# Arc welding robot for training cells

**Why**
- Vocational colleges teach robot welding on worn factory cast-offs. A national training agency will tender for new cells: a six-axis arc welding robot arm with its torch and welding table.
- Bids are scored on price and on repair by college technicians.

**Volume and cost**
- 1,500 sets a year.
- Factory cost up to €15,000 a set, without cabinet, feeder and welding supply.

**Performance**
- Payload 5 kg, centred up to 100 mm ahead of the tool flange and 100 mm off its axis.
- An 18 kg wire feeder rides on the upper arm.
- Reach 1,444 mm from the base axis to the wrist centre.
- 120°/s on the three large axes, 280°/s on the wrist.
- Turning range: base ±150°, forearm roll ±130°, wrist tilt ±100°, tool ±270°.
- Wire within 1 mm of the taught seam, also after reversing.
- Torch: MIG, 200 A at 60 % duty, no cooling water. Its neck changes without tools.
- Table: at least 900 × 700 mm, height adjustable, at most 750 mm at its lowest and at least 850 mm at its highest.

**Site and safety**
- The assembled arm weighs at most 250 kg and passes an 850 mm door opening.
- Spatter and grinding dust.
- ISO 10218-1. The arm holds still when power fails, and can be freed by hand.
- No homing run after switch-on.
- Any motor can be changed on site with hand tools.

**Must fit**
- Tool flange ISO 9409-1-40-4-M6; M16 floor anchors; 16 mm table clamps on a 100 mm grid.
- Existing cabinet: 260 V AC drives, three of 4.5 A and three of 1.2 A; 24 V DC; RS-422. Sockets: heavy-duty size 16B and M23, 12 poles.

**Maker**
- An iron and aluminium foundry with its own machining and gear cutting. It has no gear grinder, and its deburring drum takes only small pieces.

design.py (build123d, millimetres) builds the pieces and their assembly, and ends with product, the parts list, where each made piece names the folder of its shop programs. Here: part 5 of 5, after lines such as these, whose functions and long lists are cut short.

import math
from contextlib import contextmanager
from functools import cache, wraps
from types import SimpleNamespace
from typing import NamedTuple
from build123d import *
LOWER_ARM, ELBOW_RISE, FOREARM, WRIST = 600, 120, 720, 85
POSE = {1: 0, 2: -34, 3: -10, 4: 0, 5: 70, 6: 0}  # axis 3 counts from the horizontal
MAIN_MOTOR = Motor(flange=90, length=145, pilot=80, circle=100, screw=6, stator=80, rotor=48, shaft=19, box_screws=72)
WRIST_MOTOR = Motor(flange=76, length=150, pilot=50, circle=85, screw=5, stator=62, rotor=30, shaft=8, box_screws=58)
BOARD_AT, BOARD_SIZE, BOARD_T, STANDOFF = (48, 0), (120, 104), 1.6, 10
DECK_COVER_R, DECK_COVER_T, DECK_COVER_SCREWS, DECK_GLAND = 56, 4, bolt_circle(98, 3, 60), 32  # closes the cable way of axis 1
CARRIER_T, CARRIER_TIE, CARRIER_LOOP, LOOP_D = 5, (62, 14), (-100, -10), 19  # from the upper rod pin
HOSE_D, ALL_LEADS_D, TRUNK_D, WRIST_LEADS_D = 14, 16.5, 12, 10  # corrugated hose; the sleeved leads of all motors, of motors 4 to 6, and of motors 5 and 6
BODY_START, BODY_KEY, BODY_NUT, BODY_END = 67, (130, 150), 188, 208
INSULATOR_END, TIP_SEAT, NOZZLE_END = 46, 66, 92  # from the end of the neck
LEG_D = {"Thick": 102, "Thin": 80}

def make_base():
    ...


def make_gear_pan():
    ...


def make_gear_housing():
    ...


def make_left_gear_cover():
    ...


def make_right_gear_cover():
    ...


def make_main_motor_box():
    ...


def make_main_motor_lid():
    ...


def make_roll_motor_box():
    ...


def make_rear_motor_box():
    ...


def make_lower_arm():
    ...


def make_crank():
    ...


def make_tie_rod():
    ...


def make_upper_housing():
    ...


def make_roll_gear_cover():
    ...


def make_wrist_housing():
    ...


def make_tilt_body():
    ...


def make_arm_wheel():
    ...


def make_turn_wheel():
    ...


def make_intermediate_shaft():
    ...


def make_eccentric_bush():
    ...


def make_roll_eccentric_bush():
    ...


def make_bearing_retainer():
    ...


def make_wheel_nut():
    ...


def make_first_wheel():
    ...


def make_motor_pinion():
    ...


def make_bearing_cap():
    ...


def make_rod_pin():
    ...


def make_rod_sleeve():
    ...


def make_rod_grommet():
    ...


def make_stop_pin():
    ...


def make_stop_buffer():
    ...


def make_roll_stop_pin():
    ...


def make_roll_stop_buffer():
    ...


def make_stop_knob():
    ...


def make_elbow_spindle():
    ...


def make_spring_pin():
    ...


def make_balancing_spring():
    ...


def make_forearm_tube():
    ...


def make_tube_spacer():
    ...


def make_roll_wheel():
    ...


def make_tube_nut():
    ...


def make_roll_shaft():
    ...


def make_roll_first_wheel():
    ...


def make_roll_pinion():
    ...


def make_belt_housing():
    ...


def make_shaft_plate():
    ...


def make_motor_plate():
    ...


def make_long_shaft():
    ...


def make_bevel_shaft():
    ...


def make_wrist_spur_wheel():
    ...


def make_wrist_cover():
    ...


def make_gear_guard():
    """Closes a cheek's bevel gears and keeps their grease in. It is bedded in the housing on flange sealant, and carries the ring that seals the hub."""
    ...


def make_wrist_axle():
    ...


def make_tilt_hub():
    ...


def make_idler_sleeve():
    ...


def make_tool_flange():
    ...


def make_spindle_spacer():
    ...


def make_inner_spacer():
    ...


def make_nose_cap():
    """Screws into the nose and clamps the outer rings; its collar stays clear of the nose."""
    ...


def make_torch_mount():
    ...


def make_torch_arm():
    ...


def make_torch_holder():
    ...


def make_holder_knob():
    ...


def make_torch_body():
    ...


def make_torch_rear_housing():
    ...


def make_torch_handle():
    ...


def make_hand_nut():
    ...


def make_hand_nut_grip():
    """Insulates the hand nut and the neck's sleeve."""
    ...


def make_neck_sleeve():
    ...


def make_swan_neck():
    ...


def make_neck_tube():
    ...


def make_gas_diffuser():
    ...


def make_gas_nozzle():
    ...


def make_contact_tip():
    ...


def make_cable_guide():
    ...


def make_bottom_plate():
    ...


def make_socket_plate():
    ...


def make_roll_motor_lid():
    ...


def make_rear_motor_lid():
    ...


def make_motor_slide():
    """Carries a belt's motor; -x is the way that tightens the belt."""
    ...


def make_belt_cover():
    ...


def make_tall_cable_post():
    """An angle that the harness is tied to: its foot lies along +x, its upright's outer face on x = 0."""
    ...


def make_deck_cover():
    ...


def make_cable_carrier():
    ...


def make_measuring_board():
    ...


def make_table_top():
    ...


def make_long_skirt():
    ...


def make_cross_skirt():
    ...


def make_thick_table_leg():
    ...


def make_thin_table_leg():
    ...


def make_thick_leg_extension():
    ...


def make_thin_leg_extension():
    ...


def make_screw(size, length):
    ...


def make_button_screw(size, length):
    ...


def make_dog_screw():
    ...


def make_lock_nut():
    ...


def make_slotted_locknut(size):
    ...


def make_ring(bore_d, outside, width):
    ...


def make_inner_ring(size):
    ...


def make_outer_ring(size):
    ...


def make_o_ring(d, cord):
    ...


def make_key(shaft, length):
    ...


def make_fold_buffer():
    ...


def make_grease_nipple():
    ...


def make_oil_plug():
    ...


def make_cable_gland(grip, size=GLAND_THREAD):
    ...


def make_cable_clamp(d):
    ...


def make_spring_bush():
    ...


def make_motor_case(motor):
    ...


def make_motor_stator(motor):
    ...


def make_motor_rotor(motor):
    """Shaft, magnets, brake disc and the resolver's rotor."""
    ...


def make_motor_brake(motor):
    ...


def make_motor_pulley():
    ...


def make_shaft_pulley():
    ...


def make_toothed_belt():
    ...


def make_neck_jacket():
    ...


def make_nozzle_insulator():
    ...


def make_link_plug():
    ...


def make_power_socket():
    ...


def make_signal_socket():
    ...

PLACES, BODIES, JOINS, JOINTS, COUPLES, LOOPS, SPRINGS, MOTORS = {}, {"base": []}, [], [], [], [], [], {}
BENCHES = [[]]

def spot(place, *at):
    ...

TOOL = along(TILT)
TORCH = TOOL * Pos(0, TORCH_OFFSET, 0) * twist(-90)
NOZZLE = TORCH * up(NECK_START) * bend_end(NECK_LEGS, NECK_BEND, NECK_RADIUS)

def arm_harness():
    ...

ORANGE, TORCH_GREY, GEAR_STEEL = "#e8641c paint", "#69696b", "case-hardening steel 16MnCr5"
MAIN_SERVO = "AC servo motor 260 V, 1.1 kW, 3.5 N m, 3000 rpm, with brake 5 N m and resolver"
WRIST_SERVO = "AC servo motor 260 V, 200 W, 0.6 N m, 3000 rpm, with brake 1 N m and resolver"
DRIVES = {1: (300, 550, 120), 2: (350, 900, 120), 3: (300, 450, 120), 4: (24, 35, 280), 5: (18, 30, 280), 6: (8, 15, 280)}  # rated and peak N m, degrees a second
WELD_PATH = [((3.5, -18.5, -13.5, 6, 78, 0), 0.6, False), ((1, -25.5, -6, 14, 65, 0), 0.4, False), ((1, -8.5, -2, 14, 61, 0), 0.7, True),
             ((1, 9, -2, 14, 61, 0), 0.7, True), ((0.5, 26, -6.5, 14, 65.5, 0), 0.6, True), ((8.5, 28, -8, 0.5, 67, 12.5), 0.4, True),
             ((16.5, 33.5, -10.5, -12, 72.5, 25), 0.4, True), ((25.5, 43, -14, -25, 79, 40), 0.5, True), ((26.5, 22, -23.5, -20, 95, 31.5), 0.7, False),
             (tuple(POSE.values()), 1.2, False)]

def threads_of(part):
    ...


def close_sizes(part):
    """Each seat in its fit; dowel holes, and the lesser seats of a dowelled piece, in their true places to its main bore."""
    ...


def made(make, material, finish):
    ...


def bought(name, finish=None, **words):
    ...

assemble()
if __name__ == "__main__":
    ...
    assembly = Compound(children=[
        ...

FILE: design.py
        *[place * make_ring(4.3, 12, 1.6) for place in PLACES["Washer 4x12"]],  # Washer 4x12
        *[place * make_toothed_belt() for place in PLACES["Toothed belt"]],  # Toothed belt
        PLACES["Rear motor box"][0] * make_rear_motor_box(),  # Rear motor box-1
        *[place * make_elbow_spindle() for place in PLACES["Elbow spindle"]],  # Elbow spindle
        *[place * make_slotted_locknut("KM7") for place in PLACES["Locknut KM7"]],  # Locknut KM7
        *[place * make_rod_grommet() for place in PLACES["Rod grommet"]],  # Rod grommet
        PLACES["Tie rod"][0] * make_tie_rod(),  # Tie rod-1
        *[place * make_inner_ring("NUP203") for place in PLACES["Bearing NUP203 inner ring"]],  # Bearing NUP203 inner ring
        *[place * make_outer_ring("NUP203") for place in PLACES["Bearing NUP203 outer ring"]],  # Bearing NUP203 outer ring
        *[place * make_rod_sleeve() for place in PLACES["Rod sleeve"]],  # Rod sleeve
        PLACES["Cable carrier"][0] * make_cable_carrier(),  # Cable carrier-1
        PLACES["Guide loop"][0] * make_cable_clamp(LOOP_D),  # Guide loop-1
        *[place * make_spring_pin() for place in PLACES["Spring pin"]],  # Spring pin
        *[place * make_ring(8.4, 21, 4) for place in PLACES["Washer 8x21"]],  # Washer 8x21
        *[place * make_button_screw(8, 16) for place in PLACES["Button screw M8x16, thread lock"]],  # Button screw M8x16, thread lock
        *[place * make_spring_bush() for place in PLACES["Spring bush"]],  # Spring bush
        *[place * make_balancing_spring() for place in PLACES["Balancing spring"]],  # Balancing spring
        *[place * make_ring(10.5, 28, 4) for place in PLACES["Washer 10x28"]],  # Washer 10x28
        *[place * make_lock_nut() for place in PLACES["Lock nut M10"]],  # Lock nut M10
        *[place * make_o_ring(76, 2) for place in PLACES["O-ring 76x2"]],  # O-ring 76x2
        *[place * make_motor_case(MAIN_MOTOR) for place in PLACES["Main motor case"]],  # Main motor case
        *[place * make_motor_stator(MAIN_MOTOR) for place in PLACES["Main motor stator"]],  # Main motor stator
        *[place * make_motor_brake(MAIN_MOTOR) for place in PLACES["Main motor brake"]],  # Main motor brake
        *[place * make_ring(21, 37, 16) for place in PLACES["Main motor resolver"]],  # Main motor resolver
        *[place * make_motor_rotor(MAIN_MOTOR) for place in PLACES["Main motor rotor"]],  # Main motor rotor
        *[place * make_motor_pinion() for place in PLACES["Motor pinion"]],  # Motor pinion
        *[place * make_ring(1.8, 3, 18) for place in PLACES["Spring pin 3x18"]],  # Spring pin 3x18
        *[place * make_screw(6, 20) for place in PLACES["Cap screw M6x20"]],  # Cap screw M6x20
        *[place * make_main_motor_box() for place in PLACES["Main motor box"]],  # Main motor box
        PLACES["Socket plate"][0] * make_socket_plate(),  # Socket plate-1
        *[place * make_ring(3, 4.2, STANDOFF) for place in PLACES["Standoff M3x10"]],  # Standoff M3x10
        PLACES["Power socket"][0] * make_power_socket(),  # Power socket-1
        *[place * make_button_screw(4, 8) for place in PLACES["Button screw M4x8"]],  # Button screw M4x8
        PLACES["Signal socket"][0] * make_signal_socket(),  # Signal socket-1
        PLACES["Release socket"][0] * make_signal_socket(),  # Release socket-1
        PLACES["Link plug"][0] * make_link_plug(),  # Link plug-1
        *[place * make_screw(3, 6) for place in PLACES["Cap screw M3x6"]],  # Cap screw M3x6
        PLACES["Measuring board"][0] * make_measuring_board(),  # Measuring board-1
        *[place * make_button_screw(5, 12) for place in PLACES["Button screw M5x12"]],  # Button screw M5x12
        *[place * make_main_motor_lid() for place in PLACES["Main motor lid"]],  # Main motor lid
        PLACES["Roll motor lid"][0] * make_roll_motor_lid(),  # Roll motor lid-1
        PLACES["Rear motor lid"][0] * make_rear_motor_lid(),  # Rear motor lid-1
        PLACES["Rear cable gland"][0] * make_cable_gland(WRIST_LEADS_D),  # Rear cable gland-1
        PLACES["Bottom plate"][0] * make_bottom_plate(),  # Bottom plate-1
        PLACES["Torch mount"][0] * make_torch_mount(),  # Torch mount-1
        PLACES["Torch arm"][0] * make_torch_arm(),  # Torch arm-1
        PLACES["Torch holder"][0] * make_torch_holder(),  # Torch holder-1
        PLACES["Torch rear housing"][0] * make_torch_rear_housing(),  # Torch rear housing-1
        PLACES["Torch body"][0] * make_torch_body(),  # Torch body-1
        PLACES["Key 6x6x20"][0] * make_key(25, 20),  # Key 6x6x20-1
        PLACES["Torch handle"][0] * make_torch_handle(),  # Torch handle-1
        PLACES["Wave spring"][0] * make_ring(25.4, 33, 1.5),  # Wave spring-1
        PLACES["Locknut KM5"][0] * make_slotted_locknut("KM5"),  # Locknut KM5-1
        PLACES["Cable guide"][0] * make_cable_guide(),  # Cable guide-1
        PLACES["Holder knob"][0] * make_holder_knob(),  # Holder knob-1
        PLACES["O-ring 13x1.5"][0] * make_o_ring(13, 1.5),  # O-ring 13x1.5-1
        PLACES["Neck sleeve"][0] * make_neck_sleeve(),  # Neck sleeve-1
        PLACES["Key 5x5x10"][0] * make_key(16, 10),  # Key 5x5x10-1
        PLACES["Hand nut"][0] * make_hand_nut(),  # Hand nut-1
        PLACES["Hand nut grip"][0] * make_hand_nut_grip(),  # Hand nut grip-1
        PLACES["Swan neck"][0] * make_swan_neck(),  # Swan neck-1
        PLACES["Neck tube"][0] * make_neck_tube(),  # Neck tube-1
        PLACES["Neck jacket"][0] * make_neck_jacket(),  # Neck jacket-1
        PLACES["Gas diffuser"][0] * make_gas_diffuser(),  # Gas diffuser-1
        PLACES["Contact tip"][0] * make_contact_tip(),  # Contact tip-1
        PLACES["Nozzle insulator"][0] * make_nozzle_insulator(),  # Nozzle insulator-1
        PLACES["Gas nozzle"][0] * make_gas_nozzle(),  # Gas nozzle-1
        PLACES["Table top"][0] * make_table_top(),  # Table top-1
        *[place * make_thick_table_leg() for place in PLACES["Thick table leg"]],  # Thick table leg
        *[place * make_thin_table_leg() for place in PLACES["Thin table leg"]],  # Thin table leg
        *[place * make_cross_skirt() for place in PLACES["Cross skirt"]],  # Cross skirt
        *[place * make_long_skirt() for place in PLACES["Long skirt"]],  # Long skirt
        *[place * make_thick_leg_extension() for place in PLACES["Thick leg extension"]],  # Thick leg extension
        *[place * make_screw(8, 12) for place in PLACES["Cap screw M8x12"]],  # Cap screw M8x12
        *[place * make_thin_leg_extension() for place in PLACES["Thin leg extension"]],  # Thin leg extension
    ])

    product = {
        "name": "Six-axis arc welding robot arm with torch and welding table",
        "yearly": 1500,
        "pieces": {
            "Base": made(make_base, "cast iron", ORANGE),
            "Stop buffer": made(make_stop_buffer, "rubber NBR", "black rubber"),
            "Stop pin": made(make_stop_pin, "alloy steel 42CrMo4", "blackened steel"),
            "Roll stop pin": made(make_roll_stop_pin, "alloy steel 42CrMo4", ORANGE),
            "Roll stop buffer": made(make_roll_stop_buffer, "rubber NBR", "black rubber"),
            "Stop knob": made(make_stop_knob, "steel C45", ORANGE),
            "Eccentric bush": made(make_eccentric_bush, "steel C45", "steel"),
            "Roll eccentric bush": made(make_roll_eccentric_bush, "steel C45", "steel"),
            "Bearing retainer": made(make_bearing_retainer, "structural steel S355", "steel"),
            "Wheel nut": made(make_wheel_nut, "steel C45", "blackened steel"),
            "Gear housing": made(make_gear_housing, "cast iron", ORANGE),
            "Intermediate shaft": made(make_intermediate_shaft, GEAR_STEEL, "steel"),
            "First wheel": made(make_first_wheel, GEAR_STEEL, "steel"),
            "Turn wheel": made(make_turn_wheel, GEAR_STEEL, "steel"),
            "Gear pan": made(make_gear_pan, "cast iron", ORANGE),
            "Arm wheel": made(make_arm_wheel, GEAR_STEEL, "steel"),
            "Right gear cover": made(make_right_gear_cover, "aluminium A356", ORANGE),
            "Left gear cover": made(make_left_gear_cover, "aluminium A356", ORANGE),
            "Deck cover": made(make_deck_cover, "mild steel S235", ORANGE),
            "Tall cable post": made(make_tall_cable_post, "mild steel S235", "zinc steel"),
            "Lower arm": made(make_lower_arm, "cast iron", ORANGE),
            "Crank": made(make_crank, "ductile iron", ORANGE),
            "Rod pin": made(make_rod_pin, "alloy steel 42CrMo4", "steel"),
            "Bearing cap": made(make_bearing_cap, "aluminium 6061-T6", ORANGE),
            "Upper housing": made(make_upper_housing, "aluminium A356", ORANGE),
            "Forearm tube": made(make_forearm_tube, "structural steel S355", ORANGE),
            "Roll shaft": made(make_roll_shaft, GEAR_STEEL, "steel"),
            "Roll first wheel": made(make_roll_first_wheel, GEAR_STEEL, "steel"),
            "Tube spacer": made(make_tube_spacer, "steel C45", "blackened steel"),
            "Roll wheel": made(make_roll_wheel, GEAR_STEEL, "steel"),
            "Roll gear cover": made(make_roll_gear_cover, "aluminium A356", ORANGE),
            "Belt housing": made(make_belt_housing, "aluminium 6061-T6", ORANGE),
            "Tube nut": made(make_tube_nut, "steel C45", "blackened steel"),
            "Roll pinion": made(make_roll_pinion, GEAR_STEEL, "steel"),
            "Roll motor box": made(make_roll_motor_box, "aluminium A356", ORANGE),
            "Wrist housing": made(make_wrist_housing, "aluminium A356", ORANGE),
            "Gear guard": made(make_gear_guard, "PA6-GF30 V0", "#e8641c plastic"),
            "Bevel shaft": made(make_bevel_shaft, "alloy steel 42CrMo4", "steel"),
            "Wrist spur wheel": made(make_wrist_spur_wheel, GEAR_STEEL, "steel"),
            "Tilt body": made(make_tilt_body, "aluminium A356", ORANGE),
            "Tool flange": made(make_tool_flange, "alloy steel 42CrMo4", "steel"),
            "Nose cap": made(make_nose_cap, "steel C45", ORANGE),
            "Spindle spacer": made(make_spindle_spacer, "steel C45", "blackened steel"),
            "Inner spacer": made(make_inner_spacer, "steel C45", "blackened steel"),
            "Tilt hub": made(make_tilt_hub, "steel C45", "blackened steel"),
            "Idler sleeve": made(make_idler_sleeve, "alloy steel 42CrMo4", "steel"),
            "Wrist cover": made(make_wrist_cover, "aluminium 6061-T6", ORANGE),
            "Wrist axle": made(make_wrist_axle, "hardened shaft steel", "steel"),
            "Long shaft": made(make_long_shaft, "alloy steel 42CrMo4", "steel"),
            "Shaft plate": made(make_shaft_plate, "aluminium 6061-T6", "aluminium"),
            "Motor plate": made(make_motor_plate, "aluminium 6061-T6", ORANGE),
            "Motor slide": made(make_motor_slide, "mild steel S235", ORANGE),
            "Belt cover": made(make_belt_cover, "aluminium 5052-H32", ORANGE),
            "Rear motor box": made(make_rear_motor_box, "aluminium A356", ORANGE),
            "Elbow spindle": made(make_elbow_spindle, "alloy steel 42CrMo4", "steel"),
            "Rod grommet": made(make_rod_grommet, "rubber NBR", "black rubber"),
            "Tie rod": made(make_tie_rod, "ductile iron", ORANGE),
            "Rod sleeve": made(make_rod_sleeve, "steel C45", "blackened steel"),
            "Cable carrier": made(make_cable_carrier, "structural steel S355", "zinc steel"),
            "Spring pin": made(make_spring_pin, "alloy steel 42CrMo4", "steel"),
            "Balancing spring": made(make_balancing_spring, "spring steel", ORANGE),
            "Motor pinion": made(make_motor_pinion, GEAR_STEEL, "steel"),
            "Main motor box": made(make_main_motor_box, "aluminium A356", ORANGE),
            "Socket plate": made(make_socket_plate, "mild steel S235", ORANGE),
            "Measuring board": made(make_measuring_board, "FR4", "green plastic"),

            "Main motor lid": made(make_main_motor_lid, "aluminium A356", ORANGE),
            "Roll motor lid": made(make_roll_motor_lid, "aluminium 5052-H32", ORANGE),
            "Rear motor lid": made(make_rear_motor_lid, "aluminium 5052-H32", ORANGE),
            "Bottom plate": made(make_bottom_plate, "mild steel S235", "zinc steel"),
            "Torch mount": made(make_torch_mount, "aluminium 6061-T6", "aluminium"),
            "Torch arm": made(make_torch_arm, "aluminium 6061-T6", "black paint"),
            "Torch holder": made(make_torch_holder, "aluminium 6061-T6", "black paint"),
            "Torch rear housing": made(make_torch_rear_housing, "PA6-GF30 V0", TORCH_GREY + " plastic"),
            "Torch body": made(make_torch_body, "brass C360", "brass"),
            "Torch handle": made(make_torch_handle, "PA6-GF30 V0", TORCH_GREY + " plastic"),
            "Cable guide": made(make_cable_guide, "stainless steel 304", "stainless steel"),
            "Holder knob": made(make_holder_knob, "stainless steel 303", "stainless steel"),
            "Neck sleeve": made(make_neck_sleeve, "brass C360", "brass"),
            "Hand nut": made(make_hand_nut, "brass C360", "brass"),
            "Hand nut grip": made(make_hand_nut_grip, "PA6-GF30 V0", "black plastic"),
            "Swan neck": made(make_swan_neck, "copper", "copper"),
            "Neck tube": made(make_neck_tube, "stainless steel 304", "stainless steel"),
            "Gas diffuser": made(make_gas_diffuser, "brass C360", "brass"),
            "Contact tip": made(make_contact_tip, "copper", "copper"),
            "Gas nozzle": made(make_gas_nozzle, "copper", "black paint"),
            "Table top": made(make_table_top, "mild steel S235", "steel"),
            "Thick table leg": made(make_thick_table_leg, "mild steel S235", "#2a2a2a paint"),
            "Thin table leg": made(make_thin_table_leg, "mild steel S235", "#2a2a2a paint"),
            "Cross skirt": made(make_cross_skirt, "mild steel S235", "#2a2a2a paint"),
            "Long skirt": made(make_long_skirt, "mild steel S235", "#2a2a2a paint"),
            "Thick leg extension": made(make_thick_leg_extension, "mild steel S235", "#8c8c8c paint"),
            "Thin leg extension": made(make_thin_leg_extension, "mild steel S235", "#8c8c8c paint"),
            "Earth lock washer": bought("serrated lock washer DIN 6798 A 5.3", "zinc steel"),
            "Earth screw": bought("ISO4762 M5x10"),
            "Shaft seal 70x85x8": bought("radial shaft seal 70x85x8 NBR", "black rubber", material="rubber NBR"),
            "O-ring 24x2": bought("ORING 24x2"),
            "O-ring 15x2": bought("ORING 15x2"),
            "Locknut KM4, thread lock": bought("slotted locknut KM4, M20x1", "zinc steel", threads=threads_of(make_slotted_locknut("KM4"))),
            "Locknut KM1, thread lock": bought("slotted locknut KM1, M12x1", "zinc steel", threads=threads_of(make_slotted_locknut("KM1"))),
            "Spiral retaining ring": bought("two-turn spiral retaining ring of flat wire for a 120 mm shaft, 1.6 thick", "steel", material="spring steel"),
            "Deck cable gland": bought("split EMC cable gland M32x1.5, for 15 to 21 mm", "nickel", material="brass C360", threads=threads_of(make_cable_gland(ALL_LEADS_D, DECK_GLAND))),
            "Bearing NJ203 inner ring": bought("cylindrical roller bearing NJ203, 17x40x12", "steel"),
            "Bearing NJ203 outer ring": bought("cylindrical roller bearing NJ203, 17x40x12", "steel"),
            "Bearing NUP203 inner ring": bought("cylindrical roller bearing NUP203, 17x40x12", "steel"),
            "Bearing NUP203 outer ring": bought("cylindrical roller bearing NUP203, 17x40x12", "steel"),
            "Key 6x6x12": bought("parallel key DIN 6885 6x6x12", "steel"),
            "Dowel pin 6x16": bought("ISO2338 6x16"),
            "Shaft seal 130x150x10": bought("radial shaft seal 130x150x10 NBR", "black rubber", material="rubber NBR"),
            "Cap screw M6x25": bought("ISO4762 M6x25"),
            "Slewing bearing inner ring": bought("crossed roller bearing 90x210x25 with mounting holes, sealed", "steel", grams=1900),
            "Slewing bearing outer ring": bought("crossed roller bearing 90x210x25 with mounting holes, sealed", "steel", grams=3000),
            "Cap screw M8x25, thread lock": bought("ISO4762 M8x25"),
            "Oil plug": bought("screw plug DIN 908 M10x1 with sealing ring", "zinc steel", threads=threads_of(make_oil_plug())),
            "Shaft seal 120x140x8": bought("radial shaft seal 120x140x8 NBR", "black rubber", material="rubber NBR"),
            "Bearing 71824 inner ring": bought("angular contact ball bearing 71824 AC, 25 degrees, 120x150x16", "steel"),
            "Bearing 71824 outer ring": bought("angular contact ball bearing 71824 AC, 25 degrees, 120x150x16", "steel"),
            "Bearing 71818 inner ring": bought("angular contact ball bearing 71818 AC, 25 degrees, 90x115x13", "steel"),
            "Bearing 71818 outer ring": bought("angular contact ball bearing 71818 AC, 25 degrees, 90x115x13", "steel"),
            "Button screw M5x12, thread lock": bought("ISO7380 M5x12"),
            "Cable clamp": bought("cable clamp DIN 3016, 12 x 12, rubber-lined", "zinc steel", grams=9),
            "Guide loop": bought("nylon P-clip, 19 mm", "black plastic", material="PA6"),
            "Button screw M5x10, thread lock": bought("ISO7380 M5x10"),
            "Cap screw M8x55": bought("ISO4762 M8x55"),
            "Fold buffer": bought("stop buffer 40x25, polyurethane rubber 90 Shore A on a steel plate with an M8 stud", "black rubber", grams=60, threads=threads_of(make_fold_buffer())),
            "Bearing 32005 inner ring": bought("tapered roller bearing 32005, 25x47x15", "steel"),
            "Bearing 32005 outer ring": bought("tapered roller bearing 32005, 25x47x15", "steel"),
            "Sealing disc": bought("sheet steel sealing ring for a 25x47 tapered roller bearing", "zinc steel"),
            "Bearing 6008 inner ring": bought("ball bearing 6008-2RS, 40x68x15", "steel"),
            "Bearing 6008 outer ring": bought("ball bearing 6008-2RS, 40x68x15", "steel"),
            "Pull dowel 10x40": bought("dowel pin ISO 8735 10 m6 x 40, hardened, with a pulling thread", "steel"),
            "Cap screw M10x40, thread lock": bought("ISO4762 M10x40"),
            "End cover 80x10": bought("sealing end cover 80x10, steel in NBR", "black rubber", material="rubber NBR", grams=45),
            "Preload shim": bought("bearing shim 90x97x0.5, picked in steps of 0.01", "steel"),
            "O-ring 115x2": bought("ORING 115x2"),
            "Shaft seal 100x120x8": bought("radial shaft seal 100x120x8 NBR, with a steel case that is painted with the arm", ORANGE, material="rubber NBR"),
            "Bearing 608 inner ring": bought("BEARING 608"),
            "Bearing 608 outer ring": bought("BEARING 608"),
            "Key 3x3x10": bought("parallel key DIN 6885 3x3x10", "steel"),
            "Key 10x6x25": bought("parallel key DIN 6885 10x6x25", "steel"),
            "Dowel pin 4x14": bought("ISO2338 4x14"),
            "Cap screw M5x20": bought("ISO4762 M5x20"),
            "O-ring 105x2": bought("ORING 105x2"),
            "O-ring 50x2": bought("ORING 50x2"),
            "Wrist motor case": bought(WRIST_SERVO, ORANGE, material="aluminium 6063-T6", grams=800, threads=threads_of(make_motor_case(WRIST_MOTOR))),
            "Wrist motor stator": bought(WRIST_SERVO, "copper", grams=850),
            "Wrist motor brake": bought(WRIST_SERVO, "blackened steel", grams=330),
            "Wrist motor resolver": bought(WRIST_SERVO, "copper", grams=90),
            "Wrist motor rotor": bought(WRIST_SERVO, "steel", grams=430),
            "Cap screw M4x12": bought("ISO4762 M4x12"),
            "Cable gland": bought("split EMC hose gland M25x1.5, for hose of 10 mm bore", "nickel", material="brass C360", threads=threads_of(make_cable_gland(HOSE_D))),
            "Bearing 686 inner ring": bought("BEARING 686"),
            "Bearing 686 outer ring": bought("BEARING 686"),
            "Bearing 6902 inner ring": bought("ball bearing 6902, open, 15x28x7", "steel"),
            "Bearing 6902 outer ring": bought("ball bearing 6902, open, 15x28x7", "steel"),
            "Bevel pinion": bought("bevel gear module 1.25, 15 teeth, on a 10 mm shank, hardened and lapped", "steel"),
            "Washer 5x15": bought("large washer DIN 9021 5.3x15x1.2", "zinc steel"),
            "Shaft seal 25x32x4": bought("radial shaft seal 25x32x4 NBR", "black rubber", material="rubber NBR"),
            "Bearing 6004 inner ring": bought("BEARING 6004"),
            "Bearing 6004 outer ring": bought("BEARING 6004"),
            "Key 4x4x8": bought("parallel key DIN 6885 4x4x8", "steel"),
            "Spindle mitre gear": bought("mitre gear module 1.5, 24 teeth, bore 12, hardened and lapped", "steel"),
            "Grease nipple": bought("flush grease nipple DIN 3405 A M6", "zinc steel", threads=threads_of(make_grease_nipple())),
            "Hub seal": bought("X-ring seal 47.35x1.78 NBR", "black rubber", material="rubber NBR"),
            "Bevel wheel": bought("bevel gear module 1.25, 59 teeth, hardened and lapped", "steel"),
            "Sunk screw M4x20, thread lock": bought("ISO10642 M4x20"),
            "Bearing 6900 inner ring": bought("BEARING 6900"),
            "Bearing 6900 outer ring": bought("BEARING 6900"),
            "Needle bearing": bought("needle bearing HK1010, 10x14x10, picked for 0.01 of play", "steel", grams=4),
            "Key 3x3x12": bought("parallel key DIN 6885 3x3x12", "steel"),
            "Idler mitre gear": bought("mitre gear module 1.5, 24 teeth, bore 19, hardened and lapped", "steel"),
            "Bearing 61806 inner ring": bought("ball bearing 61806-2RS, 30x42x7", "steel"),
            "Bearing 61806 outer ring": bought("ball bearing 61806-2RS, 30x42x7", "steel"),
            "Sunk screw M4x10, thread lock": bought("ISO10642 M4x10"),
            "Thrust washer": bought("bronze thrust washer 10x24x1, picked in steps of 0.02", "bronze", material="phosphor bronze"),
            "Button screw M4x12": bought("ISO7380 M4x12"),
            "Backlash shim": bought("shim ring 10x13x1, picked in steps of 0.02", "steel"),
            "Idler shim": bought("shim ring 19x33x1, picked in steps of 0.02", "steel"),
            "Mitre shim": bought("shim ring 12x26x0.5, picked in steps of 0.02", "steel"),
            "Wave washer": bought("wave washer 12x15.8 for a 16 mm bearing, 1.6 high when free, 25 N at 1", "steel", grams=0.2),
            "Bearing 688 inner ring": bought("BEARING 688"),
            "Bearing 688 outer ring": bought("BEARING 688"),
            "Key 2x2x18": bought("parallel key DIN 6885 2x2x18", "steel"),
            "Shaft pulley": bought("timing pulley HTD 3M, 36 teeth, flanged, with keyway and set screw hole", "aluminium", threads=threads_of(make_shaft_pulley())),
            "Set screw M4x8, thread lock": bought("ISO4026 M4x8"),
            "Cap screw M5x16": bought("ISO4762 M5x16"),
            "Motor pulley": bought("timing pulley HTD 3M, 15 teeth, bore 8, with hub and set screw hole", "steel", threads=threads_of(make_motor_pulley())),
            "Dog screw M3x4, thread lock": bought("set screw with dog point ISO 4028 M3x4", "blackened steel", threads=threads_of(make_dog_screw())),
            "Washer 5x10": bought("ISO7089 M5"),
            "Washer 4x12": bought("thick washer DIN 7349 4.3x12x1.6", "zinc steel"),
            "Toothed belt": bought("toothed belt HTD 225-3M, 9 wide", "black rubber", material="rubber CR"),
            "Locknut KM7": bought("slotted locknut KM7, M35x1.5", "steel", threads=threads_of(make_slotted_locknut("KM7"))),
            "Washer 8x21": bought("thick washer DIN 7349 8.4x21x4", "zinc steel"),
            "Button screw M8x16, thread lock": bought("ISO7380 M8x16"),
            "Spring bush": bought("flanged bronze bush ISO 4379 15x21x10", "bronze", material="phosphor bronze"),
            "Washer 10x28": bought("hardened washer DIN 6340 10.5x28x4", "zinc steel"),
            "Lock nut M10": bought("ISO7040 M10"),
            "O-ring 76x2": bought("ORING 76x2"),
            "Main motor case": bought(MAIN_SERVO, ORANGE, material="aluminium 6063-T6", grams=1300, threads=threads_of(make_motor_case(MAIN_MOTOR))),
            "Main motor stator": bought(MAIN_SERVO, "copper", grams=1500),
            "Main motor brake": bought(MAIN_SERVO, "blackened steel", grams=700),
            "Main motor resolver": bought(MAIN_SERVO, "copper", grams=90),
            "Main motor rotor": bought(MAIN_SERVO, "steel", grams=1050),
            "Spring pin 3x18": bought("spring pin ISO 8752 3x18", "blackened steel"),
            "Cap screw M6x20": bought("ISO4762 M6x20"),
            "Standoff M3x10": bought("STANDOFF M3x10"),
            "Power socket": bought("heavy-duty panel socket, size 16B, 40 poles and leading PE, 500 V 10 A", "grey paint", grams=210),
            "Button screw M4x8": bought("ISO7380 M4x8"),
            "Signal socket": bought("M23 panel socket, 12 poles", "nickel", grams=45),
            "Release socket": bought("M23 panel socket, 16 poles", "nickel", grams=45, threads=threads_of(make_signal_socket())),
            "Brake suppressor": bought("varistor suppressor for 24 V DC coils, 20 J, clamps at 60 V, potted round a metal sleeve, with leads", "black plastic", grams=15),
            "Link plug": bought("M23 plug, 16 poles, closed, with pin 1 linked to pins 3 to 8 and pin 9 to pin 10", "nickel", grams=60, threads=threads_of(make_link_plug())),
            "Cap screw M3x6": bought("ISO4762 M3x6"),
            "Button screw M5x12": bought("ISO7380 M5x12"),
            "Rear cable gland": bought("split EMC cable gland M25x1.5, for 9 to 13 mm", "nickel", material="brass C360", threads=threads_of(make_cable_gland(WRIST_LEADS_D))),
            "Key 6x6x20": bought("parallel key DIN 6885 6x6x20", "steel"),
            "Wave spring": bought("wave spring 25.4x33, 3 high when free, 300 N at 1.5", "steel", grams=2),
            "Locknut KM5": bought("slotted locknut KM5, M25x1.5", "steel", threads=threads_of(make_slotted_locknut("KM5"))),
            "O-ring 13x1.5": bought("ORING 13x1.5"),
            "Key 5x5x10": bought("parallel key DIN 6885 5x5x10", "steel"),
            "Neck jacket": bought("insulating sleeve 16x18, glass braid in silicone, 260 C", "#3c3c3e plastic", material="silicone"),
            "Nozzle insulator": bought("MIG nozzle insulator M12x1 to M18x1, mica and glass, 500 C", "black plastic", grams=14, threads=threads_of(make_nozzle_insulator())),
            "Cap screw M8x12": bought("ISO4762 M8x12"),
        },
        "tolerances": {make.__name__.removeprefix("make_").replace("_", " ").capitalize(): close_sizes(make())
                       for make in (make_gear_housing, make_gear_pan, make_left_gear_cover, make_right_gear_cover, make_lower_arm, make_tie_rod,
                                    make_upper_housing, make_roll_gear_cover, make_forearm_tube, make_wrist_housing, make_shaft_plate, make_tilt_body,
                                    make_eccentric_bush, make_roll_eccentric_bush)}
                      | {"together": [["Arm wheel", hub] for hub in ("Lower arm", "Crank")]},  # the hubs' dowel holes get their last reaming through both pieces
        "bodies": BODIES,
        "joins": JOINS,
        "joints": JOINTS,
        "loops": LOOPS,
        "couples": COUPLES,
        "springs": SPRINGS,
        "harnesses": arm_harness(),
        "drives": [{"joint": f"axis {axis}", "by": [MOTORS[axis].case, MOTORS[axis].rotor], "rated": rated, "peak": peak, "speed": speed, "brake": True, **({"with": "axis 5"} if axis == 6 else {})}
                   for axis, (rated, peak, speed) in DRIVES.items()],
        "tools": [{"on": "Tool flange-1", "at": spot(TOOL, 0, 0, WRIST), "payload_kg": 5}],
        "order": BENCHES[0],
        "show": [{"move": {f"axis {axis}": angle - POSE[axis] for axis, angle in enumerate(angles, 1)}, "seconds": seconds, "steady": welding} for angles, seconds, welding in WELD_PATH],
        "stands": False,
        "mounted": ["Base-1", *(f"{name} leg extension-{k}" for name in LEG_D for k in (1, 2))],  # the base is anchored; the table only stands on the floor
        "spec": {"grams": 225000 + 2500 + 145000,
                 "loads": [{"on": "Upper housing-1", "newtons": 180, "way": [0, 0, -1]}],  # an 18 kg wire feeder
                 "flows": [{"of": "argon", "bar": 0.1, "bore": 2, "in": spot(TORCH, 0, 0, BODY_START + 2), "out": spot(NOZZLE, 0, 0, NOZZLE_END - 1)}]},
    }
